We've got a rental firm that hires kit to event security, police and search teams, and they want a folding quadcopter with a zoom camera and a loudspeaker. They'd take 100 a year. Every week a different crew throws it in a van, so one gloved person should have it open with a fresh pack in within 5 minutes, no tools. The depot should be able to swap a broken arm or blade in 30 minutes with hand tools. Folded, it goes in a case 550 x 550 x 500 mm inside. Ready to fly it can weigh 9 kg at most.

It has to take the packs they already own: 22.2 V, 22 Ah, 90 x 200 x 64 mm, 2.5 kg. I want 20 minutes of hover from one, on 820 W, and thrust of at least 2.5 times the weight for gusty days. The camera must see from level to straight down and 150 degrees to either side. The loudspeaker is 100 W, and crews set its aim between flights, from 25 to 55 degrees below level. Count on landings at 3 g, and now and then 75 N on one corner. Keep the payload 60 mm off the ground, because it lands in wet grass. It works from -10 to 35 C in dust and spray, but they won't fly it in rain.

Parts and labour should stay under 6,000 euros each, and I'll spend 20,000 euros on moulds and forming tools in all. Our maker is a small milling and turning shop with one assembler. They can't get carbon sheet, so don't plan on it.

## Design

**What the numbers ask for**

I take 7.2 kg as the design mass. Each rotor then carries 7.2 x 9.81 / 4 = 17.7 N in hover. A 3 g landing is 212 N, or 106 N a side, and I size each leg for 115 N. The other landing case is 75 N on one corner. The 20,000 euro tool budget is a design input too: it pays for few moulds, so most shapes must come from machines that need none.

**Rotors sized for 820 W**

Four rotors of 584 mm need 366 W of ideal hover power at this mass. At 45 % from battery to air that is 814 W. Rotors of 457 mm (18 inch) would need 366 x 584 / 457 = 468 W ideal, or 1,040 W from the pack, so they lose.

The motors stand on a 1000 mm diagonal. At blade height neighbouring axes are about 704 mm apart, which leaves 120 mm between blade tips.

The motor is a bought 6210 stator and magnet ring, 340 rpm per volt, driving directly. It gives 0.028 N m an ampere. Hover takes about 0.5 N m, against 0.85 at 30 A for continuous use. The controller stops at 60 A and 1.68 N m, where I expect 5000 rpm and 63 N of thrust.

**Getting a metre into the case**

Fixed arms don't fit the case. Arms that unplug would fit, but hire crews would lose them and wear out the power contacts. So the arms fold.

Folding them in mirrored pairs fails on height. The hinges on one side are 321 mm apart and each motor is 274 mm from its hinge, so two arms would have to lie one above the other. A pod with its propeller is about 79 mm high, which brings the stack to some 510 mm. I fold all four the same way round, by 131.5 degrees, and each motor parks near the next hinge. The blades fold too, along the arms.

**A hinge that carries wires and thrust**

At full thrust the joint sees 63 N x 0.274 m = 17.3 N m. A 3 mm pin only guides the fold. In flight, two flat faces meet and a fluted 40 mm collar draws them together on an M35 x 1 thread with 7 mm of engagement. The hinge halves are 7075, turned and then milled. The collar is 6061, hard anodised so that its thread doesn't gall, and cut 0.08 mm oversize for the coat. An O-ring keeps it where it is left on the tube. A latch would be quicker than seven turns, but the collar closes the joint all round and puts its load on no small part that could snap.

The leads pass through a 17 x 13 mm opening in each face, lined with silicone.

The arms are bought carbon tube, 30 x 28 mm. At the edge of the root clamp, 63 N x 380 mm on a second moment of 9,590 mm4 gives 37 MPa. Aluminium tube of that size would also hold, but it adds about 140 g over four arms and stays bent after a knock.

**Frame and legs**

Two plates stand 40 mm apart with the power and regulator boards and the arm clamps between them. Carbon sheet is out, and 2 mm aluminium weighs about twice as much as phenolic laminate, so the plates are routed from 2 mm laminate.

Each leg splays 21 degrees, so 115 N at the skid puts 115 x 0.130 = 15 N m on its socket. One thin plate would take that badly. Two aluminium ribs over each socket turn it into a push on one plate and a pull on the other.

The leg tube, 20 x 18 mm, sees 50 MPa at the socket's mouth, and about 58 MPa with 75 N on one foot, which also bends it fore and aft. The 16 x 14 mm skid sees about 78 MPa beside its T-fitting with 75 N on one foot.

**Pods, bell and blades**

The milled pod base is motor mount, lower tube clamp and the controller's heat sink in one. The bell is a fan of eight vanes. It draws air between the pod's fins, through the winding, and out by two grooves.

Blades get broken in hire, so they justify a mould for each hand: 400 of each a year in PA6-GF30, before spares. At 5000 rpm I estimate a pull of 1,000 N on each, still to be proved by a spin test. Across the cored eye, about 66 mm2 is left, so the mean stress is 15 MPa. The blade turns on a steel sleeve that takes the pivot screw's clamping, and an O-ring brakes it when parked.

**Camera on three axes**

Three hollow-shaft motors of 0.03 N m turn pan, roll and tilt, with the leads inside the shafts. I allow for these offsets of the centre of mass, still to be measured:

- Tilt: a 120 g head 1.5 mm off its axis needs 0.0018 N m.
- Roll: about 170 g, 2 mm off, needs 0.0033 N m.
- Pan: 200 g, 10 mm off, in a 30 degree bank needs 0.01 N m.

None has a brake, so the camera hangs loose when off, and stops just past each range protect the wires. The arm and yoke have closed wire ducts. Sintered nylon makes those without a tool. Four silicone balls carry the gimbal, each with a safety pin.

**A loudspeaker that keeps its aim**

The horn turns in a bent aluminium clevis under one M5 bolt. I estimate that full thrust needs 1.2 N m of holding. Two disc springs press with about 710 N: 2 faces x 710 x 0.2 x 7.2 mm = 2.0 N m. A plain bolt would lose its grip as the nylon lug settles and shrinks in the cold. With the springs I expect 600 N to remain, or 1.7 N m. The finned lid cools the amplifier, and an aluminium post brings the magnet's heat to it. A step-up converter on the case's side wall feeds the amplifier 25.5 V.

**Battery and wiring**

The pack slides into a 1 mm sheet box from the rear, between foam liners. A door with two thumb screws shuts it in. Hover draws 820 / 22.2 = 37 A, or 45 A at the 990 W of my tally. All controllers at their limit draw about 210 A, within the anti-spark plug's 300 A for 10 s. That plug is the isolator. Each arm has its own keyed power plug on the board, and a lit arming switch gates the motor signals.

**How it is made at 100 a year**

Solid aluminium parts are milled, turned or sawn, which is the shop's own trade. Sheet parts are cut, and bent where needed. Camera and horn housings are sintered. The canopy is ABS drawn over one tool, with 3 degrees of draft. Only the blades and the rubber feet have moulds. Stators, magnet rings, gimbal motors, speed controllers, tubes, bearings, camera module, sound driver, amplifier and step-up converter are bought.

**Assembly and repair**

Each motor is built before its arm. The lower plate takes hangers, power and regulator boards and arm stubs, and the upper plate closes the frame and carries the flight controller. Arms are pinned on and plugged in before the canopy. The box follows with both payloads, then legs, propellers and pack.

To change an arm, the depot takes out four canopy screws, unplugs the canopy's antenna lead and the arm's power and signal leads, folds it, and pulls the clip and hinge pin. The two power poles slide apart so that each passes the hinge alone.

**Check against the brief**

The model doesn't have the collar's catch yet and can't be released without it.

- Case: met. About 490 x 470 mm over the stowed blades, 441 mm high.
- Mass, 9 kg: met on the 7.2 kg design mass. My tally of the pieces runs to about 8.1 kg, which still fits; to be weighed.
- Hover on 820 W: missed on my tally. At 8.1 kg the rotors need about 970 W, and radio, gimbal and flight electronics up to 17 W more. Even at 7.2 kg that makes 814 + 17 = 831 W. Question to the buyer: will 990 W do, if the 20 minutes hold? If not, more than 0.9 kg must come out.
- 20 minutes: to be tested. 80 % of 488 Wh gives 24 minutes even at 990 W.
- Thrust: 252 N is 3.2 times the weight at 8.1 kg; to be tested on a stand.
- Pack: met in size and voltage; each pack needs the matching anti-spark plug. Question to the buyer: can the owned packs give 210 A for some seconds? If not, the controllers' limit must come down, and the thrust with it.
- Camera: movement met, 30 degrees up to 90 down and 170 to either side. The view is partly missed: the horn stands in the picture near 150 degrees, and legs and skids show in sideways shots. Question to the buyer: may the pilot turn the aircraft, and the loudspeaker with it, for such shots? If not, horn and legs need a new layout.
- Loudspeaker: driver and amplifier are rated 100 W, but the pack's 22.2 V into 3 ohm would give only 22.2 x 22.2 / (2 x 3) = 82 W. The converter's 25.5 V gives 25.5 x 25.5 / (2 x 3) = 108 W, and 100 W remain only if amplifier and leads add no more than 0.12 ohm: not shown. Their resistance is to be worked out; if it is higher, another amplifier is needed, as this one takes 26 V at most. The output on a half-empty pack is to be tested. Aim met, 19 to 64 degrees. The amplifier turns itself down at 70 C, so long loud use in summer is to be tested.
- Ground clearance: met, 69 mm at the horn's worst aim.
- Landings: the tubes see up to about 78 MPa. Their strength, bolt holes included, is to be had from the supplier, and the whole gear is to be drop tested. At 8.1 kg a leg sees 119 N, slightly over my 115, which puts its tube at 52 MPa.
- 5 minute set-up and 30 minute repair: no tools and hand tools respectively; times to be tested, the repair's with the motor check.
- Cold, 35 C heat, dust and spray: to be tested. The canopy's arm slots stay open to air the boards, so this is no rain machine. Against spray the boards need a protective coating, still to be specified.
- Cost and tool budget: not costed. Parts, labour, the three moulds and the canopy's tool must be priced before release. Laminate plates, tool-free nylon parts and few moulds serve it.

Still open: a folded arm has no catch and rests on its stop by the hinge's 3 degree lean. A 20 mm webbing strap round all four pods is to keep them from swinging against hands when the aircraft is lifted, but isn't among the model's pieces yet. It is 1.8 m long for a way round of about 1.6 m, has a side-release buckle for gloved hands, and stays in the case during flight. The collar needs 17.3 N m / 15.8 mm = 1.1 kN at full thrust, more than a hand preloads, so the faces start to part before full thrust: missed. A wider face, or a collar that pulls harder for the same twist, must be worked out, and joint stiffness then tested. Only friction keeps the collar from unscrewing in flight: missed. A sprung catch on the stub, lifted by a gloved thumb, must drop into notches deeper than the collar's 0.8 mm flutes. Its spring, its room beside the parked motor and the depth of notch that the 2.5 mm wall over the thread can spare are to be worked out. The collar can still slacken by up to a notch, so the joint must be shaken and loaded in that state too. The four motor signal sockets are alike, so motor order and sense of rotation must be checked at the first run and after every arm change, without propellers. The flight controller's print must name the arm beside each socket, and a printed sleeve on each signal lead must repeat it; neither is drawn yet.

design.py (build123d, millimetres) builds the pieces and their assembly, and ends with product, the parts list, where each made piece names the folder of its shop programs. Its other words: bodies: what moves as one, the first standing still; joins: how the copies of a body hold; joints: a tree, each at 0 in the pose drawn; flexible: thin and springy; stops: copies that meet at the end of a range; cables: drawn only; order: each copy with the way it comes from, and how far; show: about six seconds of the product at work; set: formed after fitting; yearly: how many are made in a year; spec: the ratings, loads, sizes and flows of such a product; drives: what moves each axis; tools: tool points with their payload; balances: it walks, flies, swims or balances. Part 1 of 4:

FILE: design.py
"""Folding quadcopter with zoom camera and loudspeaker. The camera looks along -y."""
import math
from collections import defaultdict
from functools import cache

from build123d import *


# Threads: size -> pitch, clearance hole
PITCH = {2: 0.4, 2.5: 0.45, 3: 0.5, 4: 0.7, 5: 0.8}
CLEAR = {2: 2.4, 2.5: 2.9, 3: 3.4, 4: 4.5, 5: 5.5}
SINK = {3: 6.72, 4: 8.96}  # countersinks of ISO 10642
BOND = 0.1  # play of a bonded seat

# Frame
PLATE_T, LOWER_Z, FRAME_GAP = 2, 352, 40
DECK_Z = LOWER_Z + PLATE_T
UPPER_Z = DECK_Z + FRAME_GAP
ROOF_Z = UPPER_Z + PLATE_T
PLATE_OUTLINE = [(57, -128, 22), (110, -76, 14), (110, -61, 12), (103, -50, 12)]  # one quarter: x, y, corner radius
UPPER_OUTLINE = [(50, -116, 8), (71, -105, 4), (103, -72, 3), (72, -40, 10)]
ROOT_R, ROOT_L, ROOT_W, ROOT_SADDLE, ROOT_FLOOR, ROOT_SLIT = 105, 32, 43, 6, 2, 1
ROOT_BOLTS = [(x, y) for x in (-13, 13) for y in (-18.2, 18.2)]
ROOT_GRIP, ROOT_PIN_X = 0.06, 13  # the saddles squeeze the stub, and a spring pin clocks it
SPRING_PIN_D, SPRING_PIN_L, SPRING_PIN_WALL, SPRING_PIN_CHAMFER, SPRING_PIN_SLOT = 3, 10, 0.6, 0.6, 0.36  # ISO 8752, as fitted
SPACERS = [(x, y) for x in (-32, 32) for y in (-109, 109)]
LEG_RIB, LEG_RIB_HOLE, LEG_RIB_STEP, UPPER_TAB = (22, 6), 7, 11, (96.5, 22)  # ribs over each leg join the two plates
SWITCH_AT, SWITCH_D, SWITCH_HOLE, SWITCH_L, SWITCH_TRAVEL = (-80, 27), 12, 12.2, 23, 1.5  # arming switch, under the right side
BUZZER, BUZZER_AT, BUZZER_HOLE, BUZZER_SOCKET = (14, 7), (-65, -2), 6, (-14, 20)  # it sounds through the lower plate
GASKET_T, GASKET_W = 1, 2.7
BLOCK_W, BLOCK_L, BLOCK_H, BLOCK_X, BLOCK_Y, BLOCK_FOOT, BLOCK_CROSS = 8, 14, 10, 96.2, 40, 3.5, 1.5
CANOPY_WASHER, CANOPY_SQUEEZE = (3.1, 6, 1.5), 0.3
CANOPY_SCREW_Z, SMA_Y, SMA_Z, SMA_HOLE = 360, 43, 374, 6.5  # SMA jack, 1/4-36 thread

# Canopy. Rows from the nose back: y, half width, height of the shoulder, place and height of the ridges, height between them
CANOPY_Z, CANOPY_WALL, CANOPY_DRAFT, SHOULDER_R, ARM_SLOT = DECK_Z + 0.8 * GASKET_T, 1.2, 3, 8, 34
CANOPY_ROWS = [(-127, 48, 405, 30, 405, 405), (-125, 55, 408.5, 34.5, 409, 409), (-120.5, 63, 412, 40, 414, 413.5), (-112, 72, 413, 46, 420, 418),
               (-100, 84, 413, 50, 427, 423), (-88, 96, 413, 52, 432, 428), (-78, 105.5, 413, 53, 435, 431), (-69, 109, 413, 53, 437, 433),
               (-60, 107, 413, 53, 438.5, 435), (-50, 102.5, 412, 53, 440, 436), (-38, 102, 410, 53, 441, 437), (-20, 102, 408, 53, 441, 436),
               (0, 102, 407, 53, 440, 434), (20, 102, 408, 53, 438, 431), (38, 102, 410, 53, 435, 428), (50, 102.5, 411, 53, 433, 426),
               (60, 107, 412, 53, 431, 424), (69, 109, 412, 53, 429, 422), (78, 105.5, 412, 53, 427, 420), (88, 96, 412, 52, 424, 418),
               (100, 84, 412, 50, 420, 415), (112, 72, 411, 46, 415, 412), (120.5, 63, 410, 40, 411, 410.5), (125, 55, 406.5, 34.5, 407, 407), (127, 48, 403, 30, 403, 403)]

# Arms and hinges. An arm runs along +x from the joint's face
CORNERS = {"front left": -45, "rear left": 45, "rear right": 135, "front right": 225}
TUBE_D, TUBE_BORE, DIHEDRAL, HINGE_R, ARM_L, FOLD = 30, 28, 3, 227, 274, 131.5
GROMMET = (14, 6, 1.5)  # bore, depth, flange
STUB_FROM, ARM_END = 86, 45  # the stub from the centre, the arm tube from the motor
PIN_D, PIN_Y, PIN_GRIP, KNUCKLE_R, KNUCKLE_PLAY, TONGUE_T, FORK_GAP = 3, 11, 15, 3.5, 0.3, 8, 8.1
PIN_HOLE, PIN_HEAD, PIN_TIP, PIN_CLIP = PIN_D + 0.03, (5, 1), 1.8, (2.3, 6, 0.6)  # the pin slips in, and a DIN 6799 clip keeps it
FORK_THROAT, STOP_RELIEF, STOP_L = 1.5, (3.1, 9), 13.5
NOSE_D, SPIGOT_L, HINGE_BORE, FACE_T, WIRE_SLOT, WIRE_SLOT_Y, WIRE_SLOT_DEPTH = 31.6, 20, 19, 5, (17, 13), -3.5, 5.5
WIRE_SLOT_R, LINER_T, LINER_L = 4, 1, 4.7  # a sleeve lines each opening, where the leads flex
HINGE_ROOM, HINGE_ROOM_FROM, SPIGOT_THICK = 25, 9, 14  # hollowed between the knuckle and the screw's thread
LOCK_D, LOCK_PITCH, LOCK_RELIEF = 35, 1, 33.4  # M35 x 1
FIXED_NOSE, FIXED_THREAD, FIXED_NECK, FIXED_L, FIXED_FLANGE_D = 14, 22, 24.5, 27, 36.5
MOVING_NOSE, MOVING_L, MOVING_FLANGE_D, TUBE_SCREW, TUBE_SCREW_SINK = 10, 14, 33.4, 11, 0.45
COLLAR_D, COLLAR_L, COLLAR_LIP, COLLAR_BORE, COLLAR_EYE, COLLAR_THREAD = 40, 40, 5, 33.9, 30.4, 9
FLUTES, FLUTE_D, FLUTE_DEPTH, FLUTE_FROM, RING_CORD, RING_GROOVE = 16, 8, 0.8, 4, 1.5, (32.6, 2)
COLLAR_RELIEF = (36, 29)  # bore and end of the room behind the thread
COLLAR_ALLOWANCE = 0.08  # its thread is cut this much larger, for the hard coat on which it runs
COLLAR_AT = {"front left": 27, "rear left": 19, "rear right": 53, "front right": 130}

# Motor pod, about the motor's axis at the height of the tube's
POD_R, POD_NECK, POD_L, POD_NOSE, POD_NOSE_W, POD_TOP, POD_NOSE_TOP = 34.5, 42, 99, 46, 36, 10.5, 4
POD_BOTTOM, POD_KEEL, KEEL_W, POD_FLOOR, POD_WALL, SADDLE_R = -13, -17, 26, -6.5, 2.5, 6
FIN_PITCH, FIN_GAP, FIN_ROOT, RIB_Y, RIB_H = 4.5, 2.5, -8, 16.5, 12
CLAMP_R, CLAMP_SLIT, SLIT_END, LUG_D, LUG_H = 17.3, 0.3, -62, 7, 5
RIVET_X, RIVET_D, RIVET_HOLE = -53, 3.2, 3.3  # through keel and tube; it keeps the motor upright
COVER_HOLE = (-57, 3.3)
CLAMP_SCREWS = [(x, y) for x in (-94.5, -85.5) for y in (-19.7, 19.7)]
POSTS, POST_D, POST_TOP, POST_SINK = [(x, y) for x in (-13.5, 13.5) for y in (-21, 21)], 7, 6, 8
LEDGE_PLAY, LEDGE_PAD = 0.5, 6  # the motor stands on the posts, clear of the cover's ledge; one pad under its rim holds the hood down
LENS_W, LENS_T, LENS_BACK, LENS_HOLLOW, LENS_CORNER = 32, 8, 39, (22, 3.5), 2.6
LAMP = (28, 7.4, 1)
ESC, ESC_X, ESC_PAD = (46, 28, 9.5), 5, 0.5
POD_INLET, POD_INLET_Y = 14, 23  # the motor draws its air between the fins

# Motor 6210 and 23 inch propeller
BASE_D, BASE_TUBE, BASE_SHOULDER, BASE_BORE, VENT_D, VENT_R = 62, 22, 26, 13.5, 13, 21.3
PHASE_NOSE, PHASE_PIN, PHASE_PCD = (11, 5.5), (3.5, 5), 5.8  # the motor's plug mates as the motor is set down
STATOR_D, STATOR_Z, STACK, COIL, SLOTS, MAGNETS = 62, 16, 10, 3, 24, 28
BEARING, BEARING_Z, BEARING_PRESS = (8, 16, 5), (8.5, 26), 0.01  # 688
BASE_TOP = BEARING_Z[1] + BEARING[2]
CAN_D, CAN_BORE, CAN_Z, LID_D, BELL_TOP, BELL_BOSS, BELL_SPIGOT = 68, 65.5, 11.3, 69, 38, 31, 3
BELL_GROOVES, GROOVE_W, GROOVE_D = (33.2, 35.6), 1.2, 60
VANES, VANE_T, VANE_R, VANE_Z, FAN_EYE = 8, 3, 2.1, 30, 36  # the bell is a fan that blows out through its grooves
SHAFT_JOURNAL, SHAFT_SEAT, SHAFT_HEAD, SHAFT_PRESS = BEARING[0] - 0.01, 10, (13, 2), 0.03  # g6 in the bearings
ABUTMENT, SPACER_D, SPACER_BORE, SPACER_STEP = 10, 13, 8.1, 1  # the cap clamps both inner rings and their spacer on the shaft's shoulder
SHAFT_CAP_T, SHAFT_CAP_PILOT, SHAFT_CAP_HOLE, SHAFT_END = 1.2, 1, 4.3, BEARING_Z[0] + 1.3
PIVOT, HUB_W, HUB_H, HUB_LUG, HUB_POST_D, HUB_POST_X = 28, 16, 7, (17, 29, 4), 6.5, 12.5
HUB_EYE, HUB_WINDOW = 7, ((9, 6), (17, 4.2))  # the plate's middle hole; place and width of a window's two ends
HUB_SCREWS = [(x, y) for x in (-4.5, 4.5) for y in (-10.5, 10.5)]
SLEEVE_D, SLEEVE_BORE, BLADE_WASHER, ROOT_D, ROOT_T, HUB_PLATE_T, HUB_BAR = 6, 4.2, (6.2, 14, 0.5), 18, 7.5, 3.5, (62, 10, 3)
ROOT_PLAY, BLADE_RING, BLADE_GROOVE = 0.2, 9, (8.8, 12.8, 1)  # an O-ring in the hub's seat brakes the blade
SLEEVE_L = ROOT_T + ROOT_PLAY + 2 * BLADE_WASHER[2]
BLADE_FOLD, BLADE_SWING = 94.8, (204, 226)  # parked; the swing from there until the trailing or the leading edge meets the hub
BLADE_EDGE = 1  # the trailing edge, thick enough to fill
# Blade rows, for a pitch of 8.8 inches: distance from the pivot, leading edge (y, z), trailing edge (y, z), thickness
BLADE_ROWS = [(4, 5.5, 0, -5.5, 0, 4.2), (11, 8.5, 0.4, -10, -0.6, 4.2), (18, 10.5, 1.8, -17, -3.2, 4.2), (27, 13, 4, -25.5, -6.5, 4.2), (40, 16, 6, -30, -9, 4),
              (58, 18, 6.8, -30, -9, 3.7), (82, 18, 6, -28, -7.4, 3.3), (112, 16.5, 4.4, -25, -5.7, 2.9), (145, 14, 3, -22, -4.2, 2.5),
              (180, 11.5, 1.9, -18, -3.1, 2.1), (212, 9, 1.1, -15, -2.4, 1.9), (238, 7, 0.6, -12.5, -2, 1.7), (255, 5.5, 0.2, -10.5, -1.8, 1.6), (264, 2, -0.3, -8, -1.5, 1.5)]
# The shank that runs out of the eye into the blade: distance from the pivot, half width, top, underside
SHANK_ROWS = [(0, 8.7, 3.6, -3.6), (9, 7.8, 3.6, -3.5), (21, 5.5, 3.9, -2.3), (38, 1.5, 3.5, 1.3)]
# Eye and shank are cored out from below, up to one level: pins by size, circle and count; slots by width, and place, start and end
CORE_TOP, CORE_PINS, CORE_W, CORE_SLOTS = 1.2, (2.2, 12, 8), 1.6, [(0, 11, 29), (-3.8, 11, 19), (3.8, 11, 19)]
ROTOR_TURN = {"front left": 80, "rear left": 88, "rear right": 95, "front right": 93}
CLOCKWISE = ("front left", "rear right")

# Landing gear
TRACK, SKID_Z, SKID_L, SKID_D, LEG_D, LEG_WALL, LEG_Y, SPLAY = 430, 13.5, 381, 16, 20, 1, -10, 21
LEG_RISE = (LOWER_Z - SKID_Z) / math.cos(math.radians(SPLAY))
LEG_X = TRACK / 2 - LEG_RISE * math.sin(math.radians(SPLAY))
SOCKET_W, SOCKET_L, SOCKET_HEAD, SOCKET_H, SOCKET_SEAT, SOCKET_BOLT = 25, 40, 13, 34, 7, 24
SOCKET_SCREWS = [(x, y) for x in (-7, 7) for y in (-16, 16)]
TEE_D, TEE_H, TEE_RING, TEE_LEAN, TEE_SEAT, TEE_HOLE, TEE_SLIT = 24, 35, 20, 10, 10, 17, 1
TEE_BOLT, TEE_FLATS, TEE_FLAT_L, BOLT_HOLE = 24, 23, 7, 3.1
FOOT_D, FOOT_RIB_D, FOOT_L, FOOT_END, FOOT_RIBS = 24, 27, 27, 4, ((9, 15), (17, 23))

# Battery box and hangers
BOX_W, BOX_L, BOX_H, BOX_Y, BOX_Z, BOX_T, BOX_LIP = 114, 246, 79, -8, 251, 1, 12
BOX_FRONT, BOX_REAR, FLOOR_Z = BOX_Y - BOX_L / 2, BOX_Y + BOX_L / 2, BOX_Z + BOX_T
HANGER_W, HANGER_T, HANGER_Z, HANGER_STEP, HANGER_WEB, HANGER_SLOT = 12, 8, 253, 50, 2, 6.2
HANGER_SLOTS, HANGER_EYE = ((264, 291), (305, 322)), 298
HANGER_SCREWS = (HANGER_SLOTS[0][0], HANGER_SLOTS[1][1])
EAR_Z, EAR_L, DOOR_T = (331, 343), 15, 1.5  # the door's ears stand above the pack's way in
DOOR_SCREWS, CLINCH_HOLE = [(x, sum(EAR_Z) / 2) for x in (-50.5, 50.5)], 4.2
DOOR_TAB, DOOR_TAB_X, SILL = (10, 3), 46, (16, 5)  # the door's tabs drop into two tongues of the floor
BATTERY, BATTERY_Y, PAD_T, HANDLE = (90, 200, 64), -22, 5, (44, 24, 20, 1.5)
CRADLE_Z, CRADLE_T, CRADLE_END, CRADLE_LEAD, CRADLE_TIP = 274, 25, 66, 26, 3  # firm foam holds the pack on every side
STOP, STOP_RAMP, STOP_X, STOP_YS = (38, 32, 20), (16, 6), 35, (-100, 35)
PAYLOAD_SOCKETS, FLOOR_HOLE = [(-50, -70), (-50, 80)], 8.2  # push-pull connectors with an M8 x 0.5 body
MAINS_Y, MAINS, MAINS_EARS, MAINS_POLE, MAINS_LEAD = 99, (32, 14), 21, 8, 6.5  # panel plug of QS8 size

# Gimbal
GIMBAL_Y, DAMPER_X, DAMPER_Y, DAMPER_EAR, DAMPER_NECK, DAMPER_D = -87, 43, 42, 18, 9.5, 15
GIMBAL_POST, GIMBAL_POSTS = 15, [(x, y) for x in (-31, 31) for y in (-32, 32)]
TOP_PLATE_Z, LOW_PLATE_Z = BOX_Z - GIMBAL_POST - PLATE_T, 217.5
DAMPER_CAP, DAMPER_LIP, DAMPER_BORE = (13, 2.5), (12.5, 1.2), 6.5
SAFETY_D, SAFETY_HEAD, SAFETY_THREAD, SAFETY_GAP, SAFETY_FLANGE = 3.5, (12.5, 1.2), (2.5, 6), 1.5, 0.8  # head and flange are wider than the plates' holes
SAFETY_TAIL, SAFETY_BEAD = (5, 15), (5.6, 1.5)
GBASE, GBASE_WALL, GBASE_SCREWS = (36, 80, 9.5), 1.5, [(x, y) for x in (-14, 14) for y in (-36, 36)]
GMOTOR_D, GMOTOR_L, GMOTOR_FOOT, GMOTOR_BORE, GMOTOR_PCD, LEAD_R, LEAD_HOLE = 23, 14, 4, 4, 12, 7, 2.2
PAN_Y, PAN_TOP, PAN_BOTTOM, CUP_D, CUP_BORE, DECK_T, CAP_BORE, CAP_D = -104, LOW_PLATE_Z - GBASE[2], 181, 26.5, 24, 2, 18, 20
ROLL_Z, ROLL_FRONT, ROLL_FACE, ROLL_SEAM, ROLL_BACK = 136, -74, -66, -56, -44
CRANK_W, CRANK_T, CRANK_KNEE, CRANK_ELBOW, DUCT = 15, 8, (-82, 186), (-48, 157), 4
TILT_Y, YOKE_IN, YOKE_OUT, YOKE_H, YOKE_BOSS, YOKE_KNEE, YOKE_SHOULDER, YOKE_POD = -120, 30.5, 37.5, 13, 22.5, -86, 21, (-24, 24, 11)
BALL_D, SHELL_T, BEZEL_D, BEZEL_FRONT, GLASS, TAIL_D, TAIL_L, BOSS_D = 58, 1.6, 44, 31, (38, 1.5), 44, 36, 26
BEZEL_RECESS, LENS_RING, BEZEL_SEAM, SEAM = 0.5, (26, 0.4), 4.5, (0.6, 0.3)
SHELL_VENTS, SHELL_VENT_Y = (1.2, 8, 2.8, 5), 19  # width, length, pitch and count
PAN_SEAM, CRANK_CHANNEL, CAP_BOSS, CAP_HOLES, GBASE_LUG = 7, (9, 1), (5, 0.6), (1.5, 7), (12, 22, 6)
CAMERA, CAMERA_LENS, CAMERA_BACK = (24, 26, 46), (20, 8), 28
WELL_D, WELL_WALL, WELL_FLOOR = 4.5, 1.5, 3.5  # the wells of the shell's screws are walled inside the tail
SHELL_SCREWS, IDLER = [(x, z) for x in (-11, 11) for z in (-20, 20)], (4, 9, 4)  # 684 bearing
IDLER_SUNK, IDLER_SHOULDER, IDLER_PIN_L, IDLER_LEAD = 2, 7.5, 12, 0.3  # it sits in the yoke, under the cap, and its pin in the camera's shell
IDLER_SEAT = IDLER[1] + 0.3  # room for epoxy, which sets with the bearing in line with the motor's two
ROLL_POSE, TILT_POSE, PAN_RANGE, ROLL_RANGE, TILT_RANGE = 8, 28, (-170, 170), (-45, 45), (-90, 30)
# Stops just past each range keep a hand from twisting the wires off
PAN_STOP, TILT_STOP, TILT_STOP_R, TILT_GROOVE = (2.2, 4, 3), (2, 8), 7.5, (2.6, 3)
ROLL_STOP, ROLL_SPARE = (2.5, 4, 2.5), 3  # width, length and height of the peg and its two lugs; degrees past the range

# Horn, along z from the middle of its mouth. Rows: z, half width, half height in the middle and at the sides
HORN_AT, HORN_POSE, HORN_WALL, HORN_RIM = (0, 28, 105.5), 32, 2, (1.2, 3)
FLARE_ROWS = [(0, 78, 36.5, 21), (10, 70.5, 37, 25), (25, 61, 38.5, 28), (45, 52, 41, 28), (65, 46, 42.5, 21), (80, 43.3, 43, 6)]
FLARE_L, NECK_D, NECK_END, THROAT, THROAT_FROM = 88, 72, 116, (16, 22), 16
REFLECTOR_D, REFLECTOR_Z, REFLECTOR_LEG = (41, 52), (-6, 66), (6, 23)
DRIVER, DRIVER_FLANGE, DRIVER_PCD = (50, 26), (66, 3), 59
CASE, CASE_R, CASE_END, CASE_PANEL, LID_T = (76, 76), 26, 160, (3, 20, 32), 2.5
LID_SCREWS = [(x, y) for x in (-16, 16) for y in (-32.5, 32.5)]
AMPLIFIER, AMP_Y, AMP_SCREWS = (46, 30, 12), 12, [(-18, 0), (18, 0)]
CONVERTER, CONVERTER_AT = (36, 20, 10), (HORN_WALL - CASE[0] / 2, -2, 137)  # on the case's side wall, across from the cable's entry
LID_FIN, LID_FINS, LID_PITCH, LID_SEAT = (1.5, 54, 8), 10, 4.5, 8  # the lid is the heat sink of amplifier and driver
HEAT_POST, HEAT_POST_AT, GAP_PAD, GAP_SQUEEZE = 18, (0, -14), 2, 0.5
HORN_PIVOT, HORN_LUG_W, HORN_LUG_R, HORN_AERIAL = (52, 86), 20, 8.5, (-29, 11)
HORN_RELIEF = (11, 0.4)  # the lug bears on the cheeks with its rim only
HORN_POST, HORN_PLATE, HORN_PLATE_Y, HORN_POSTS = 35, (60, 36), 81, [(x, y) for x in (-25, 25) for y in (-12.5, 12.5)]
HORN_PLATE_Z = BOX_Z - HORN_POST - PLATE_T
HORN_WASHER, HORN_SPRING, HORN_SPRING_SET = (5.3, 15, 1), (5.2, 15, 0.7, 1.25), 0.35  # two DIN 2093 disc springs rim to rim, and how far each is pressed
CLEVIS_T, CLEVIS_L, CLEVIS_SCREWS, PIVOT_HOLE = 2, 30, (-9, 9), 5.3

# Electronics
BOARD_T, BOARD_POST = 1.6, 8
POWER_BOARD, POWER_HOLES = (76, 76), [(x, y) for x in (-33.5, 33.5) for y in (-14, 14)]
WIRE_HOLE = {10: 5, 2.5: 3, 1: 1.75}  # mm2 of a lead or pin -> its hole
ESC_PADS, ESC_PAD_STEP, BATTERY_PADS = 31, 4, [(-MAINS_POLE, 31), (MAINS_POLE, 31)]
ARM_SOCKET, ARM_SOCKET_R, ARM_PLUG_L, ARM_NOSE = (17, 16, 8), 45, 16, (6, 8)
ARM_WINDOW, ARM_WINDOW_R = (38, 24), 66
FEED_PITCH, FEED_Y, REGULATOR_FEED, SENSE_SOCKET = 5.4, -33, 16, (-14, -6)
OUTLETS = {"flight": (3, -16), "radio": (22, -16), "gimbal": (-38, 6), "horn": (-38, -6)}
FLIGHT_SOCKETS, MOTOR_SOCKET = {"supply": (-10, -24.2), "sense": (-24.5, 0), "satellite": (-24.5, -20), "radio": (0, 24.5), "arming": (-24.5, 20)}, (24.5, 9)
REGULATOR, REGULATOR_Y, REGULATOR_HOLES = (86, 44), -80, [(x, y) for x in (-38.5, 38.5) for y in (-17.5, 17.5)]
FLIGHT_BOARD, FLIGHT_PADS, FLIGHT_PAD = (56, 56), [(x, y) for x in (-23, 23) for y in (-23, 23)], (8, 3)
TRAY, TRAY_Y, TRAY_POST, TRAY_POSTS = (80, 60), -20, 20, [(-20, -25), (20, -25), (-35, 23), (35, 23)]
GNSS, RADIO, RADIO_Y = (40, 40, 9), (60, 40, 14), 72
WIRE_WINDOW, WIRE_WINDOWS, PAYLOAD_WIRE_HOLES = (26, 14), {"front": (0, -62), "rear": (0, 40), "side": (-48, 0)}, [(-50, -20), (-50, 20)]
GROMMETS = {"plate": (8, 5, 1.5, 12, 1.8), "horn": (6, 4, 1.5, 9, 1.5), "gimbal": (5, 3, 1.5, 8, 1.5)}  # hole, bore, wall, flange and its thickness
GROMMET_SEAT = (14, PLATE_T - GROMMETS["plate"][2])
PHASE_D, TIE_W, TIE_T, TIE_HEAD = 2.8, 2.5, 1, (5, 4.7, 3.6)

BASE = (Align.CENTER, Align.CENTER, Align.MIN)
TOP = (Align.CENTER, Align.CENTER, Align.MAX)
CUT, KEEP = Mode.SUBTRACT, Mode.INTERSECT


def sin(a):
    return math.sin(math.radians(a))


def cos(a):
    return math.cos(math.radians(a))


def tan(a):
    return math.tan(math.radians(a))


def circle_of(r, count, start=0):
    return [(r * cos(start + 360 * k / count), r * sin(start + 360 * k / count)) for k in range(count)]


def turned(point, angle):
    return point[0] * cos(angle) - point[1] * sin(angle), point[0] * sin(angle) + point[1] * cos(angle)


def rod(d, at, way, length, mode=Mode.ADD):
    """A cylinder from a point along a direction."""
    with Locations(Plane(at, z_dir=way)):
        Cylinder(d / 2, length, align=BASE, mode=mode)


def posts(d, points, z0, z1, mode=Mode.ADD):
    with Locations([(x, y, z0) for x, y in points]):
        Cylinder(d / 2, z1 - z0, align=BASE, mode=mode)


def brick(x0, x1, y0, y1, z0, z1, mode=Mode.ADD):
    with Locations(((x0 + x1) / 2, (y0 + y1) / 2, (z0 + z1) / 2)):
        Box(abs(x1 - x0), abs(y1 - y0), abs(z1 - z0), mode=mode)


def tapped(size, at, way, depth):
    """A blind thread, drilled three pitches deeper."""
    rod(size, at, way, depth, CUT)
    rod(size - PITCH[size], at, way, depth + 3 * PITCH[size], CUT)


def countersink(d, at, way):
    with Locations(Plane(at, z_dir=way)):
        Cone(d / 2, 0, d / 2, align=BASE, mode=CUT)


def outline(corners, plane=Plane.XY):
    """A sketch through corners (x, y) or (x, y, radius)."""
    with BuildSketch(plane) as sketch:
        with BuildLine():
            Polyline([c[:2] for c in corners], close=True)
        make_face()
        for x, y, r in (c for c in corners if len(c) > 2):
            fillet(sketch.vertices().sort_by_distance((x, y, 0))[0], r)
    return sketch.sketch


def four_ways(quarter):
    half = quarter + [(x, -y, *r) for x, y, *r in quarter[::-1]]
    return half + [(-x, y, *r) for x, y, *r in half[::-1]]


def spin(profile, axis=Axis.Z, mode=Mode.ADD):
    """Revolves a profile of (radius, place along the axis)."""
    revolve(outline(profile, Plane(axis.position, x_dir=Plane(axis.position, z_dir=axis.direction).x_dir,
                                   z_dir=Plane(axis.position, z_dir=axis.direction).x_dir.cross(axis.direction))), axis, mode=mode)


def band(points, width, radius, plane=Plane.XY):
    """A strip of even width along a line with rounded corners."""
    with BuildSketch(plane) as sketch:
        with BuildLine():
            FilletPolyline(points, radius=radius)
        trace(line_width=width)
    return sketch.sketch


# ---------------------------------------------------------------- frame

ROOT_HOLES = [turned((ROOT_R + x, y), a) for a in CORNERS.values() for x, y in ROOT_BOLTS]
HANGERS = [(0, BOX_FRONT - HANGER_T / 2, 0)] + [(s * (BOX_W + HANGER_T) / 2, BOX_Y + y, s * 90) for s in (1, -1) for y in (-HANGER_STEP, HANGER_STEP)]
LEG_HOLES = [(s * LEG_X + x, LEG_Y + y) for s in (1, -1) for x, y in SOCKET_SCREWS]
BLOCK_HOLES = [(s * BLOCK_X, y + s * BLOCK_FOOT) for s in (1, -1) for y in (-BLOCK_Y, BLOCK_Y)]
REGULATOR_POSTS = [(x, REGULATOR_Y + y) for x, y in REGULATOR_HOLES]
MAINS_HOLES = [(-MAINS_EARS, MAINS_Y), (MAINS_EARS, MAINS_Y)]
TRAY_HOLES = [(x, TRAY_Y + y) for x, y in TRAY_POSTS]
LOWER_HOLES = ROOT_HOLES + SPACERS + [h[:2] for h in HANGERS] + LEG_HOLES + BLOCK_HOLES + POWER_HOLES + REGULATOR_POSTS + MAINS_HOLES
UPPER_HOLES = ROOT_HOLES + SPACERS + LEG_HOLES + TRAY_HOLES


def make_lower_plate():
    with BuildPart() as plate:
        with BuildSketch() as sketch:
            add(outline(four_ways(PLATE_OUTLINE)))
            with Locations(HANGERS[0][:2]):
                RectangleRounded(HANGER_W + 6, 3 * HANGER_T, 4, align=(Align.CENTER, Align.CENTER), mode=Mode.ADD)
            Rectangle(400, 2 * (HANGER_T - BOX_FRONT) + 2, mode=KEEP)
            fillet([v for v in sketch.vertices() if abs(v.X) < HANGER_W and abs(v.Y - PLATE_OUTLINE[0][1]) < 0.1], 3)
            with Locations(LOWER_HOLES):
                Circle(CLEAR[3] / 2, mode=CUT)
            with Locations(PAYLOAD_WIRE_HOLES):
                Circle(GROMMETS["plate"][0] / 2, mode=CUT)
            with Locations((0, MAINS_Y)):
                RectangleRounded(MAINS[0] + 0.6, MAINS[1] + 0.6, 2.2, mode=CUT)
            with Locations(SWITCH_AT):
                Circle(SWITCH_HOLE / 2, mode=CUT)
            with Locations(BUZZER_AT):
                Circle(BUZZER_HOLE / 2, mode=CUT)
        extrude(amount=PLATE_T)
        posts(GROMMET_SEAT[0], PAYLOAD_WIRE_HOLES, PLATE_T - GROMMET_SEAT[1], PLATE_T, CUT)
    return plate.part


def make_upper_plate():
    waist, (reach, half) = UPPER_OUTLINE[-1][0], UPPER_TAB
    tab = [(waist, LEG_Y - half, 3), (reach, LEG_Y - half, 4), (reach, LEG_Y + half, 4), (waist, LEG_Y + half, 3)]
    side = UPPER_OUTLINE + tab + [(x, -y, r) for x, y, r in UPPER_OUTLINE[::-1]]
    with BuildPart() as plate:
        with BuildSketch():
            add(outline(side + [(-x, y, r) for x, y, r in side[::-1]]))
            with Locations(UPPER_HOLES):
                Circle(CLEAR[3] / 2, mode=CUT)
            for x, y in WIRE_WINDOWS.values():
                with Locations((x, y)):
                    SlotOverall(*WIRE_WINDOW, rotation=90 if x else 0, mode=CUT)
            with PolarLocations(ARM_WINDOW_R, 4, 45):  # two fingers reach each arm's plug
                RectangleRounded(*ARM_WINDOW, 8, mode=CUT)
            with PolarLocations(ROOT_R, 4, 45):
                RectangleRounded(14, 26, 5, mode=CUT)
            with Locations((0, -92)):
                RectangleRounded(70, 22, 8, mode=CUT)
        extrude(amount=PLATE_T)
    return plate.part


LEG_RIB_SCREWS = sorted({(x, 0) for x, _ in SOCKET_SCREWS})
LEG_RIB_HOLES = [FRAME_GAP / 2 + k * LEG_RIB_STEP for k in (-1, 0, 1)]


def make_leg_rib():
    """Turns the leg's moment into a push on one plate and a pull on the other."""
    with BuildPart() as rib:
        Box(*LEG_RIB, FRAME_GAP, align=BASE)
        posts(CLEAR[3], LEG_RIB_SCREWS, 0, FRAME_GAP, CUT)
        for z in LEG_RIB_HOLES:
            rod(LEG_RIB_HOLE, (0, -LEG_RIB[1] / 2, z), (0, 1, 0), LEG_RIB[1], CUT)
    return rib.part


def make_tray():
    with BuildPart() as tray:
        with BuildSketch():
            RectangleRounded(*TRAY, 5)
            with Locations(TRAY_POSTS):
                Circle(CLEAR[3] / 2, mode=CUT)
            with Locations((-29, 0), (29, 0)):
                SlotOverall(30, 10, rotation=90, mode=CUT)
        extrude(amount=PLATE_T)
    return tray.part


def make_root_clamp():
    """One half, with two saddles; the other half is the same piece turned over."""
    with BuildPart() as clamp:
        with BuildSketch():
            RectangleRounded(ROOT_L, ROOT_W, 2)
        extrude(amount=(FRAME_GAP - ROOT_SLIT) / 2)
        brick(ROOT_SADDLE - ROOT_L / 2, ROOT_L / 2 - ROOT_SADDLE, -ROOT_W, ROOT_W, ROOT_FLOOR, FRAME_GAP, CUT)
        with Locations(Location((0, 0, FRAME_GAP / 2), (0, 90 - DIHEDRAL, 0))):
            Cylinder((TUBE_D - ROOT_GRIP) / 2, 2 * ROOT_L, mode=CUT)
        with BuildSketch():
            RectangleRounded(14, 30, 5)
        extrude(amount=ROOT_FLOOR, mode=CUT)
        posts(CLEAR[3], ROOT_BOLTS, 0, FRAME_GAP, CUT)
        posts(SPRING_PIN_D, [(ROOT_PIN_X, 0)], 0, FRAME_GAP, CUT)
    return clamp.part


def make_canopy_block():
    with BuildPart() as block:
        Box(BLOCK_W, BLOCK_L, BLOCK_H, align=BASE)
        posts(3, [(0, BLOCK_FOOT)], 0, BLOCK_H, CUT)
        rod(3, (-BLOCK_W / 2, -BLOCK_CROSS, CANOPY_SCREW_Z - DECK_Z), (1, 0, 0), BLOCK_W, CUT)
    return block.part


def make_gasket():
    with BuildPart() as gasket:
        with BuildSketch():
            add(outline(four_ways(PLATE_OUTLINE)))
            add(offset(outline(four_ways(PLATE_OUTLINE)), -GASKET_W, mode=Mode.PRIVATE), mode=CUT)
        extrude(amount=GASKET_T)
    return gasket.part


def canopy_section(row, inset, foot):
    """Two drafted walls, round shoulders, and a ridge on each side of a shallow valley."""
    y, w, shoulder, ridge_x, ridge, valley = row
    lean = tan(CANOPY_DRAFT) / CANOPY_ROWS[12][1]
    y -= math.copysign(inset, y) * (y / CANOPY_ROWS[-1][0]) ** 4
    inset *= 1 - 0.6 * (y / CANOPY_ROWS[-1][0]) ** 8

    def at(x, z):
        rise = z - CANOPY_Z
        return Vector(x * (1 - lean * rise), y * (1 - lean * rise), rise)

    r, crown = SHOULDER_R, w - SHOULDER_R
    roof = [Vector(crown + (ridge_x - crown) * u, shoulder + (ridge - shoulder) * v) for u, v in ((0, 0), (0.25, 0.07), (0.5, 0.36), (0.76, 0.82), (1, 1))]
    roof += [Vector(ridge_x * u, valley + (ridge - valley) * v) for u, v in ((0.72, 0.5), (0.38, 0.05), (0, 0))]
    half = [(crown + (r - inset) * cos(a), shoulder - r + (r - inset) * sin(a)) for a in (0, 45, 90)]
    half += [tuple(p + (a - b).normalized().cross(Vector(0, 0, inset)))[:2] for a, p, b in zip(roof, roof[1:], roof[2:])]
    points = [at(x, z) for x, z in half] + [at(0, valley - inset)] + [at(-x, z) for x, z in half[::-1]]
    feet = at(w - inset, CANOPY_Z - foot), at(inset - w, CANOPY_Z - foot)
    steps = [0, 6, 12, 20, 28, 36, 44, 56, 70, 86]
    top = Edge.make_spline(points, [(points[0] - feet[0]).normalized(), (feet[1] - points[-1]).normalized()],
                           parameters=steps + [2 * steps[-1] - s for s in steps[-2::-1]], scale=False)
    return Wire([Edge.make_line(feet[0], points[0]), top, Edge.make_line(points[-1], feet[1]), Edge.make_line(feet[1], feet[0])])


@cache
def canopy_body(inset=0, foot=0):
    return Solid.make_loft([canopy_section(row, inset, foot) for row in CANOPY_ROWS])


CANOPY_SCREWS = [(s, y - s * BLOCK_CROSS) for s in (1, -1) for y in (-BLOCK_Y, BLOCK_Y)]
ARM_SLOT_Z = DECK_Z + FRAME_GAP / 2 + 1.3 - CANOPY_Z


def make_canopy():
    with BuildPart() as canopy:
        add(canopy_body())
        add(canopy_body(CANOPY_WALL, 2), mode=CUT)
        for angle in CORNERS.values():
            with BuildSketch(Plane.YZ.rotated((0, 0, angle)).offset(ROOT_R + 10)):
                with Locations((0, ARM_SLOT_Z - 20)):
                    SlotCenterToCenter(40, ARM_SLOT, rotation=90)
            extrude(amount=30, mode=CUT)
        for side, y in CANOPY_SCREWS:
            rod(CLEAR[3], (side * BLOCK_X, y, CANOPY_SCREW_Z - CANOPY_Z), (side, 0, 0), 10, CUT)
        rod(SMA_HOLE, (BLOCK_X, SMA_Y, SMA_Z - CANOPY_Z), (1, 0, 0), 10, CUT)
    return canopy.part


# ---------------------------------------------------------------- arm hinge

SPIGOT_R = (TUBE_BORE - BOND) / 2
FIXED_END, MOVING_END = FIXED_L + SPIGOT_L, MOVING_L + SPIGOT_L
# Turned outlines as (radius, x)
FIXED_PROFILE = [(NOSE_D / 2, KNUCKLE_R), (NOSE_D / 2, -FIXED_NOSE), (LOCK_D / 2 - 0.8, -FIXED_NOSE), (LOCK_D / 2, -FIXED_NOSE - 0.8), (LOCK_D / 2, -FIXED_THREAD),
                 (LOCK_RELIEF / 2, -FIXED_THREAD), (LOCK_RELIEF / 2, -FIXED_NECK), (FIXED_FLANGE_D / 2, -FIXED_NECK), (FIXED_FLANGE_D / 2, -FIXED_L),
                 (SPIGOT_R, -FIXED_L), (SPIGOT_R, 0.8 - FIXED_END), (SPIGOT_R - 0.8, -FIXED_END)]
MOVING_PROFILE = [(NOSE_D / 2, -KNUCKLE_R), (NOSE_D / 2, MOVING_NOSE), (MOVING_FLANGE_D / 2, MOVING_NOSE + 0.9), (MOVING_FLANGE_D / 2, MOVING_L),
                  (SPIGOT_R, MOVING_L), (SPIGOT_R, MOVING_END - 0.8), (SPIGOT_R - 0.8, MOVING_END)]


def hinge_half(profile, side, seat, lugs):
    """side: the way of its spigot along x; lugs: the heights between which its knuckles stand."""
    end = profile[-1][1]
    with BuildPart() as half:
        spin([(0, profile[0][1]), *profile, (0, end)], Axis.X)
        rod(HINGE_BORE, (end, 0, 0), (-side, 0, 0), abs(end) - FACE_T, CUT)
        rod(HINGE_ROOM, (side * HINGE_ROOM_FROM, 0, 0), (side, 0, 0), abs(end) - SPIGOT_THICK - HINGE_ROOM_FROM, CUT)
        with BuildSketch(Plane.YZ):
            with Locations((WIRE_SLOT_Y, 0)):
                RectangleRounded(*WIRE_SLOT, WIRE_SLOT_R)
        extrude(amount=WIRE_SLOT_DEPTH, both=True, mode=CUT)
        # The face is the open stop, the slanted flat the folded stop
        slant = 90 - FOLD / 2
        with BuildSketch():
            add(outline([(0, -TUBE_D), (0, PIN_Y), (side * STOP_L, PIN_Y + STOP_L * tan(slant)), (side * STOP_L, TUBE_D), (-side * 10, TUBE_D), (-side * 10, -TUBE_D)]))
            with Locations((0, PIN_Y)):
                Circle(KNUCKLE_R, mode=CUT)
        extrude(amount=TUBE_D, both=True, mode=CUT)
        x, y = turned((KNUCKLE_R + STOP_RELIEF[0] / 2 - 0.02, 0), slant + STOP_RELIEF[1])
        posts(STOP_RELIEF[0], [(side * x, PIN_Y + y)], -TUBE_D, TUBE_D, CUT)
        heights = [-TUBE_D, *lugs, TUBE_D]
        for z0, z1 in zip(heights[::2], heights[1::2]):
            if z0 * z1 > 0:
                posts(2 * (KNUCKLE_R + KNUCKLE_PLAY), [(0, PIN_Y)], z0, z1, CUT)
            else:
                with BuildSketch(Plane.YZ):
                    with Locations((PIN_Y - KNUCKLE_R - FORK_THROAT, 0)):
                        RectangleRounded(TUBE_D, FORK_GAP, 2.1, align=(Align.MIN, Align.CENTER))
                extrude(amount=KNUCKLE_R + KNUCKLE_PLAY, both=True, mode=CUT)
        rod(3, (side * (seat + TUBE_SCREW), 0, 0), (0, 0, 1), TUBE_D, CUT)
        countersink(SINK[3], (side * (seat + TUBE_SCREW), 0, TUBE_D / 2 - TUBE_SCREW_SINK), (0, 0, -1))
        posts(PIN_HOLE, [(0, PIN_Y)], -TUBE_D, TUBE_D, CUT)
    return half.part


def make_hinge_fork():
    return hinge_half(FIXED_PROFILE, -1, FIXED_L, (-PIN_GRIP / 2, -FORK_GAP / 2, FORK_GAP / 2, PIN_GRIP / 2))


def make_hinge_tongue():
    return hinge_half(MOVING_PROFILE, 1, MOVING_L, (-TONGUE_T / 2, TONGUE_T / 2))


COLLAR_SEAT = COLLAR_L - COLLAR_LIP
FLUTE_CENTRES = circle_of((COLLAR_D + FLUTE_D) / 2 - FLUTE_DEPTH, FLUTES)
RING_Z = COLLAR_L - COLLAR_LIP / 2
COLLAR_OUTSIDE = [(COLLAR_D / 2 - 1, 0), (COLLAR_D / 2, 1), (COLLAR_D / 2, COLLAR_L - 6), (COLLAR_D / 2 - 3, COLLAR_L)]


def make_lock_collar():
    with BuildPart() as collar:
        spin([*COLLAR_OUTSIDE, (COLLAR_EYE / 2, COLLAR_L), (COLLAR_EYE / 2, COLLAR_SEAT), (COLLAR_BORE / 2, COLLAR_SEAT),
              (COLLAR_BORE / 2, COLLAR_THREAD), (LOCK_D / 2, COLLAR_THREAD), (LOCK_D / 2, 0.3), (LOCK_D / 2 + 0.3, 0)])
        rod(RING_GROOVE[0], (0, 0, RING_Z - RING_GROOVE[1] / 2), (0, 0, 1), RING_GROOVE[1], CUT)
        posts(COLLAR_RELIEF[0], [(0, 0)], COLLAR_THREAD, COLLAR_RELIEF[1], CUT)
        posts(FLUTE_D, FLUTE_CENTRES, FLUTE_FROM, COLLAR_L, CUT)
    return collar.part


def carbon_tube(d, bore, length, screw=None, holes=()):
    """holes: (diameter, start, direction), each drilled on through the tube."""
    with BuildPart() as tube:
        rod(d, (0, 0, 0), (1, 0, 0), length)
        rod(bore, (0, 0, 0), (1, 0, 0), length, CUT)
        if screw:
            countersink(SINK[3], (screw, 0, d / 2 - TUBE_SCREW_SINK), (0, 0, -1))
            rod(SINK[3], (screw, 0, d / 2 - TUBE_SCREW_SINK), (0, 0, 1), 1, CUT)
        for size, start, along in holes:
            rod(size, start, along, 2 * d, CUT)
    return tube.part


STUB_L, ARM_TUBE_L, LEG_L = HINGE_R - FIXED_L - STUB_FROM, ARM_L - ARM_END - MOVING_L, LEG_RISE - SOCKET_SEAT - TEE_SEAT


def make_stub_tube():
    pin = (SPRING_PIN_D, (ROOT_R - STUB_FROM + ROOT_PIN_X / cos(DIHEDRAL), 0, 0), (-sin(DIHEDRAL), 0, -cos(DIHEDRAL)))
    return carbon_tube(TUBE_D, TUBE_BORE, STUB_L, screw=STUB_L - TUBE_SCREW, holes=[pin])


def make_arm_tube():
    return carbon_tube(TUBE_D, TUBE_BORE, ARM_TUBE_L, screw=TUBE_SCREW, holes=[(RIVET_HOLE, (ARM_L + RIVET_X - MOVING_L, 0, 0), (0, 0, -1))])


# ---------------------------------------------------------------- motor pod

FIN_XS = [k * FIN_PITCH for k in range(-8, 7)]
RIB_XS = [k * FIN_PITCH for k in range(-17, -8)]
KEEL_END = ARM_END - SADDLE_R - POD_WALL


def pod_plan():
    with BuildSketch() as plan:
        Circle(POD_R)
        Rectangle(POD_L, POD_NECK, align=(Align.MAX, Align.CENTER))
        fillet([v for v in plan.vertices() if -POD_R < v.X < 0 and abs(v.Y) > 1], 40)
        with BuildSketch(mode=Mode.PRIVATE) as nose:
            add(outline([(10, -POD_NOSE_W / 2 - 7), (POD_NOSE, -POD_NOSE_W / 2), (POD_NOSE, POD_NOSE_W / 2), (10, POD_NOSE_W / 2 + 7)]))
            Circle(POD_NOSE, mode=KEEP)
        add(nose.sketch)
        fillet([v for v in plan.vertices() if 15 < v.X < POD_R and abs(v.Y) > 1], 8)
        fillet([v for v in plan.vertices() if v.X > POD_R + 5 and abs(v.Y) > 5], 2)
        with Locations(CLAMP_SCREWS):
            Circle(LUG_D / 2)
    return plan.sketch


def pod_pocket():
    """The room for the speed controller, between the motor's four posts."""
    with BuildSketch() as room:
        Circle(POD_R - POD_WALL)
        with Locations((-ARM_END, 0)):
            RectangleRounded(ARM_END + LENS_BACK, 24, 3, align=(Align.MIN, Align.CENTER))
        for x, y in POSTS:
            SlotCenterPoint((1.3 * x, 1.3 * y), (x, y), POST_D + 3, mode=CUT)
        fillet([v for v in room.vertices() if abs(math.hypot(v.X, v.Y) - POD_R + POD_WALL) < 0.01 and abs(v.Y) > 13], 2.6)
    return room.sketch

def make_pod_base():
    """Heat sink, motor mount and lower half of the tube clamp."""
    with BuildPart() as base:
        extrude(pod_plan(), POD_BOTTOM, dir=(0, 0, 1))
        chamfer_z = POD_KEEL - POD_BOTTOM
        extrude(outline([(-KEEL_W / 2, POD_BOTTOM), (-KEEL_W / 2 - chamfer_z, POD_KEEL), (KEEL_W / 2 + chamfer_z, POD_KEEL), (KEEL_W / 2, POD_BOTTOM)],
                        Plane.YZ.offset(-POD_L)), POD_L - KEEL_END, dir=(1, 0, 0))
        posts(POST_D, POSTS, 0, POST_TOP)
        extrude(pod_pocket(), POD_FLOOR, dir=(0, 0, 1), mode=CUT)
        spin([(0, -POD_L), (TUBE_D / 2, -POD_L), (TUBE_D / 2, SADDLE_R - ARM_END, SADDLE_R), (0, SADDLE_R - ARM_END)], Axis.X, CUT)
        with BuildSketch():
            with Locations((LENS_BACK - 5, 0)):
                RectangleRounded(20, LENS_W + 0.2, LENS_CORNER, align=(Align.MIN, Align.CENTER))
        extrude(amount=-LENS_T - 0.1, mode=CUT)
        with Locations([(x, 0, POD_KEEL) for x in FIN_XS[1:]]):
            Box(FIN_GAP, 3 * POD_R, FIN_ROOT - POD_KEEL, align=BASE, mode=CUT)
        with BuildSketch(Plane.XY.offset(POD_KEEL)):
            with Locations([(x, s * (RIB_Y + 10)) for x in RIB_XS + FIN_XS[:1] for s in (1, -1)]):
                SlotOverall(20, FIN_GAP, rotation=90)
        extrude(amount=FIN_ROOT - POD_KEEL + 1, mode=CUT)
        with BuildSketch(), Locations((0, -POD_INLET_Y), (0, POD_INLET_Y)):
            RectangleRounded(POD_INLET, POD_INLET, LENS_CORNER)
        extrude(amount=FIN_ROOT - 0.5, mode=CUT)
        posts(CLEAR[3], POSTS, POD_KEEL, POST_TOP, CUT)
        posts(POST_SINK, POSTS, POD_KEEL, FIN_ROOT, CUT)
        posts(3, CLAMP_SCREWS, POD_KEEL, 0, CUT)
        posts(RIVET_HOLE, [(RIVET_X, 0)], POD_KEEL, 0, CUT)
    return base.part


def make_pod_cover():
    """Ring round the motor's base, hood of the lamp and ribbed upper half of the tube clamp."""
    with BuildPart() as cover:
        extrude(pod_plan(), POD_TOP, dir=(0, 0, 1))
        brick(-POD_L - 1, RIB_XS[-1] + FIN_PITCH / 2, -POD_R, POD_R, LUG_H - 2, POD_TOP, CUT)
        hood = outline([(POD_R + 0.5, POD_TOP + 0.3), (POD_NOSE + 1, POD_NOSE_TOP - 0.5), (POD_NOSE + 1, POD_TOP + 0.3)], Plane.XZ.rotated((0, 0, -60)))
        revolve(hood, Axis.Z, 120, mode=CUT)
        with BuildSketch(Plane.YZ.offset(-POD_L)):
            Circle(CLAMP_R)
            Rectangle(3 * CLAMP_R, 2 * CLAMP_R, align=(Align.CENTER, Align.MIN), mode=KEEP)
        extrude(amount=POD_L - POD_R + 6)
        for x in RIB_XS:
            extrude(outline([(-POD_NECK / 2 + 0.2, 1), (POD_NECK / 2 - 0.2, 1), (POD_NECK / 2 - 0.2, RIB_H, 6), (-POD_NECK / 2 + 0.2, RIB_H, 6)],
                            Plane.YZ.offset(x - (FIN_PITCH - FIN_GAP) / 2)), FIN_PITCH - FIN_GAP, dir=(1, 0, 0))
        for x in (-POD_L + 0.2, (CLAMP_SCREWS[0][0] + CLAMP_SCREWS[2][0]) / 2 - 0.6, CLAMP_SCREWS[2][0] + 3.2):
            extrude(outline([(-POD_NECK / 2 + 0.2, 1), (POD_NECK / 2 - 0.2, 1), (POD_NECK / 2 - 0.2, RIB_H - 1, 6), (-POD_NECK / 2 + 0.2, RIB_H - 1, 6)],
                            Plane.YZ.offset(x)), 1.2, dir=(1, 0, 0))
        posts(LUG_D, CLAMP_SCREWS, 0, LUG_H)
        posts(6, CLAMP_SCREWS, LUG_H, CLAMP_R, CUT)
        posts(CAN_D + 2, [(0, 0)], POD_TOP, CLAMP_R + 1, CUT)
        posts(BASE_D + 0.5, [(0, 0)], POST_TOP - LEDGE_PLAY, POD_TOP, CUT)
        brick(0, POD_R, -LEDGE_PAD / 2, LEDGE_PAD / 2, POST_TOP - LEDGE_PLAY, POST_TOP)
        posts(BASE_D - 4, [(0, 0)], 0, POD_TOP, CUT)
        rod(TUBE_D, (-POD_L, 0, 0), (1, 0, 0), POD_L - ARM_END, CUT)
        brick(-ARM_END, 0, -11, 11, 0, POST_TOP - LEDGE_PLAY, CUT)
        brick(0, LENS_BACK - 1, -11, 11, 0, 3, CUT)
        brick(0, ESC_X + ESC[0] / 2 + 1, -ESC[1] / 2 - 1, ESC[1] / 2 + 1, 0, POST_TOP - 2, CUT)
        posts(COVER_HOLE[1], [(COVER_HOLE[0], 0)], 0, CLAMP_R, CUT)
        brick(-POD_L - 1, SLIT_END, -POD_R, POD_R, 0, CLAMP_SLIT, CUT)
        posts(CLEAR[3], CLAMP_SCREWS, 0, LUG_H, CUT)
    return cover.part


def make_lens():
    with BuildPart() as lens:
        with BuildSketch():
            Circle(POD_NOSE)
            with Locations((LENS_BACK, 0)):
                Rectangle(20, LENS_W - 0.2, align=(Align.MIN, Align.CENTER), mode=KEEP)
                Rectangle(2 * LENS_HOLLOW[1], LENS_HOLLOW[0], mode=CUT)
        extrude(amount=LENS_T)
    return lens.part


# ---------------------------------------------------------------- motor and propeller

BASE_OUTSIDE = [(BASE_TUBE / 2 - 0.5, BASE_TOP), (BASE_TUBE / 2 - BOND / 4, BASE_TOP - 0.5), (BASE_TUBE / 2 - BOND / 4, STATOR_Z), (BASE_SHOULDER / 2, STATOR_Z),
                (BASE_SHOULDER / 2, POD_TOP), (BASE_D / 2, POD_TOP), (BASE_D / 2, POST_TOP)]


def seat_profile(mouth, floor):
    """A bearing seat with its lead-in."""
    way, r = math.copysign(1, floor - mouth), (BEARING[1] - BEARING_PRESS) / 2
    return [(r + 0.3, mouth), (r, mouth + 0.3 * way), (r, floor), (BASE_BORE / 2, floor)]


def make_motor_base():
    with BuildPart() as base:
        spin([*BASE_OUTSIDE, *seat_profile(POST_TOP, BEARING_Z[0] + BEARING[2]), *seat_profile(BASE_TOP, BEARING_Z[1])[::-1]])
        posts(3, POSTS, POST_TOP, POD_TOP, CUT)
        posts(VENT_D, circle_of(VENT_R, 4), POST_TOP, POD_TOP, CUT)
    return base.part


BELL_OUTSIDE = [(LID_D / 2 - 0.3, BELL_TOP), (LID_D / 2, BELL_TOP - 0.3), (LID_D / 2, BELL_GROOVES[1] + GROOVE_W), (CAN_D / 2, BELL_GROOVES[1] + GROOVE_W),
                (CAN_D / 2, BASE_TOP), ((CAN_BORE - BOND / 2) / 2, BASE_TOP), ((CAN_BORE - BOND / 2) / 2, BASE_TOP - BELL_SPIGOT + 0.4), (CAN_BORE / 2 - 0.4, BASE_TOP - BELL_SPIGOT)]


FAN_TOP, BELL_FOOT = BELL_GROOVES[1] + GROOVE_W, BASE_TOP + 1


def fan_pockets():
    with BuildSketch() as pockets:
        Circle(STATOR_D / 2)
        Circle(BELL_BOSS / 2, mode=CUT)
        with PolarLocations(STATOR_D / 4, VANES):
            Rectangle(STATOR_D / 2 + 2, VANE_T, mode=CUT)
        fillet(pockets.vertices(), VANE_R)
    return pockets.sketch


def make_bell():
    with BuildPart() as bell:
        spin([*BELL_OUTSIDE, (STATOR_D / 2, BASE_TOP - BELL_SPIGOT), (STATOR_D / 2, VANE_Z), (FAN_EYE / 2, VANE_Z), (FAN_EYE / 2, BELL_FOOT),
              (SHAFT_SEAT / 2, BELL_FOOT), (SHAFT_SEAT / 2, BELL_TOP)])
        extrude(fan_pockets(), FAN_TOP, dir=(0, 0, 1), mode=CUT)
        for z in BELL_GROOVES:
            spin([(GROOVE_D / 2, z), (LID_D, z), (LID_D, z + GROOVE_W), (GROOVE_D / 2, z + GROOVE_W)], mode=CUT)
        posts(3, HUB_SCREWS, BASE_TOP, BELL_TOP, CUT)
    return bell.part


SHAFT_OUTSIDE = [(SHAFT_JOURNAL / 2 - 0.4, SHAFT_END), (SHAFT_JOURNAL / 2, SHAFT_END + 0.4), (SHAFT_JOURNAL / 2, BASE_TOP), (SHAFT_SEAT / 2 - 0.1, BASE_TOP),
                 ((SHAFT_SEAT + SHAFT_PRESS) / 2, BASE_TOP + 0.5), ((SHAFT_SEAT + SHAFT_PRESS) / 2, BELL_TOP), (SHAFT_HEAD[0] / 2, BELL_TOP), (SHAFT_HEAD[0] / 2, BELL_TOP + SHAFT_HEAD[1])]


def make_motor_shaft():
    with BuildPart() as shaft:
        spin([(0, SHAFT_END), *SHAFT_OUTSIDE, (0, BELL_TOP + SHAFT_HEAD[1])])
        tapped(4, (0, 0, SHAFT_END), (0, 0, 1), 9)
    return shaft.part


SPACER_L = BEARING_Z[1] - BEARING_Z[0] - BEARING[2]


def make_bearing_spacer():
    """As long as the base's shoulders lie apart; its collar centres it until the shaft comes."""
    with BuildPart() as spacer:
        posts(ABUTMENT, [(0, 0)], 0, SPACER_L)
        posts(SPACER_D, [(0, 0)], SPACER_STEP, SPACER_L - SPACER_STEP)
        posts(SPACER_BORE, [(0, 0)], 0, SPACER_L, CUT)
    return spacer.part


SHAFT_CAP_OUTSIDE = [(SHAFT_JOURNAL / 2 - 0.33, SHAFT_CAP_PILOT), (SHAFT_JOURNAL / 2 - 0.03, SHAFT_CAP_PILOT - 0.3), (SHAFT_JOURNAL / 2 - 0.03, 0), (ABUTMENT / 2, 0),
                     (ABUTMENT / 2, -SHAFT_CAP_T)]


def make_shaft_cap():
    """Takes the rotor's thrust; its pilot centres it in the lower bearing."""
    with BuildPart() as cap:
        spin([(SHAFT_CAP_HOLE / 2, SHAFT_CAP_PILOT), *SHAFT_CAP_OUTSIDE, (SHAFT_CAP_HOLE / 2, -SHAFT_CAP_T)])
    return cap.part


def make_stator():
    with BuildPart() as stator:
        with BuildSketch(Plane.XY.offset(STATOR_Z)):
            Circle(STATOR_D / 2)
            Circle(STATOR_D / 2 - 1.2, mode=CUT)
            with PolarLocations(STATOR_D / 2, SLOTS, 180 / SLOTS):
                Rectangle(4, 1.6, mode=CUT)
            with PolarLocations(STATOR_D / 2 - 6.5, SLOTS):
                Rectangle(12, 2.6)
            Circle(20)
            Circle(BASE_TUBE / 2, mode=CUT)
        extrude(amount=STACK)
        with Locations((0, 0, STATOR_Z + STACK / 2)), PolarLocations(STATOR_D / 2 - 6, SLOTS):
            Box(8.4, 5, STACK + 2 * COIL)
    return stator.part


def make_magnet_ring():
    with BuildPart() as ring:
        spin([(CAN_BORE / 2, CAN_Z), (CAN_D / 2, CAN_Z), (CAN_D / 2, BASE_TOP), (CAN_BORE / 2, BASE_TOP)])
        with Locations((0, 0, STATOR_Z + STACK / 2)), PolarLocations(STATOR_D / 2 + 1.2, MAGNETS):
            Box(1.7, 5.6, STACK + 2)
    return ring.part


PIVOTS, HUB_POSTS = [(-PIVOT, 0), (PIVOT, 0)], [(-HUB_POST_X, 0), (HUB_POST_X, 0)]


def dog_bone(waist):
    with BuildSketch() as sketch:
        Rectangle(2 * PIVOT, waist)
        with Locations(PIVOTS):
            Circle(HUB_W / 2)
        fillet([v for v in sketch.vertices() if abs(abs(v.Y) - waist / 2) < 0.01], 6)
    return sketch.sketch


def make_hub():
    with BuildPart() as hub:
        extrude(dog_bone(12), HUB_H, dir=(0, 0, 1))
        with BuildSketch():
            RectangleRounded(*HUB_LUG[:2], 4)
        extrude(amount=HUB_LUG[2])
        posts(HUB_POST_D, HUB_POSTS, HUB_H, HUB_H + SLEEVE_L)
        posts(SHAFT_HEAD[0] + 0.05, [(0, 0)], 0, SHAFT_HEAD[1] + 0.3, CUT)
        posts(HUB_EYE, [(0, 0)], 0, HUB_H, CUT)
        with BuildSketch(Plane.XY.offset(HUB_H)), Locations(PIVOTS):
            Circle(BLADE_GROOVE[1] / 2)
            Circle(BLADE_GROOVE[0] / 2, mode=CUT)
        extrude(amount=-BLADE_GROOVE[2], mode=CUT)
        posts(4, PIVOTS, 0, HUB_H, CUT)
        posts(3, HUB_POSTS, 0, HUB_H + SLEEVE_L, CUT)
        posts(CLEAR[3], HUB_SCREWS, 0, HUB_H, CUT)
    return hub.part
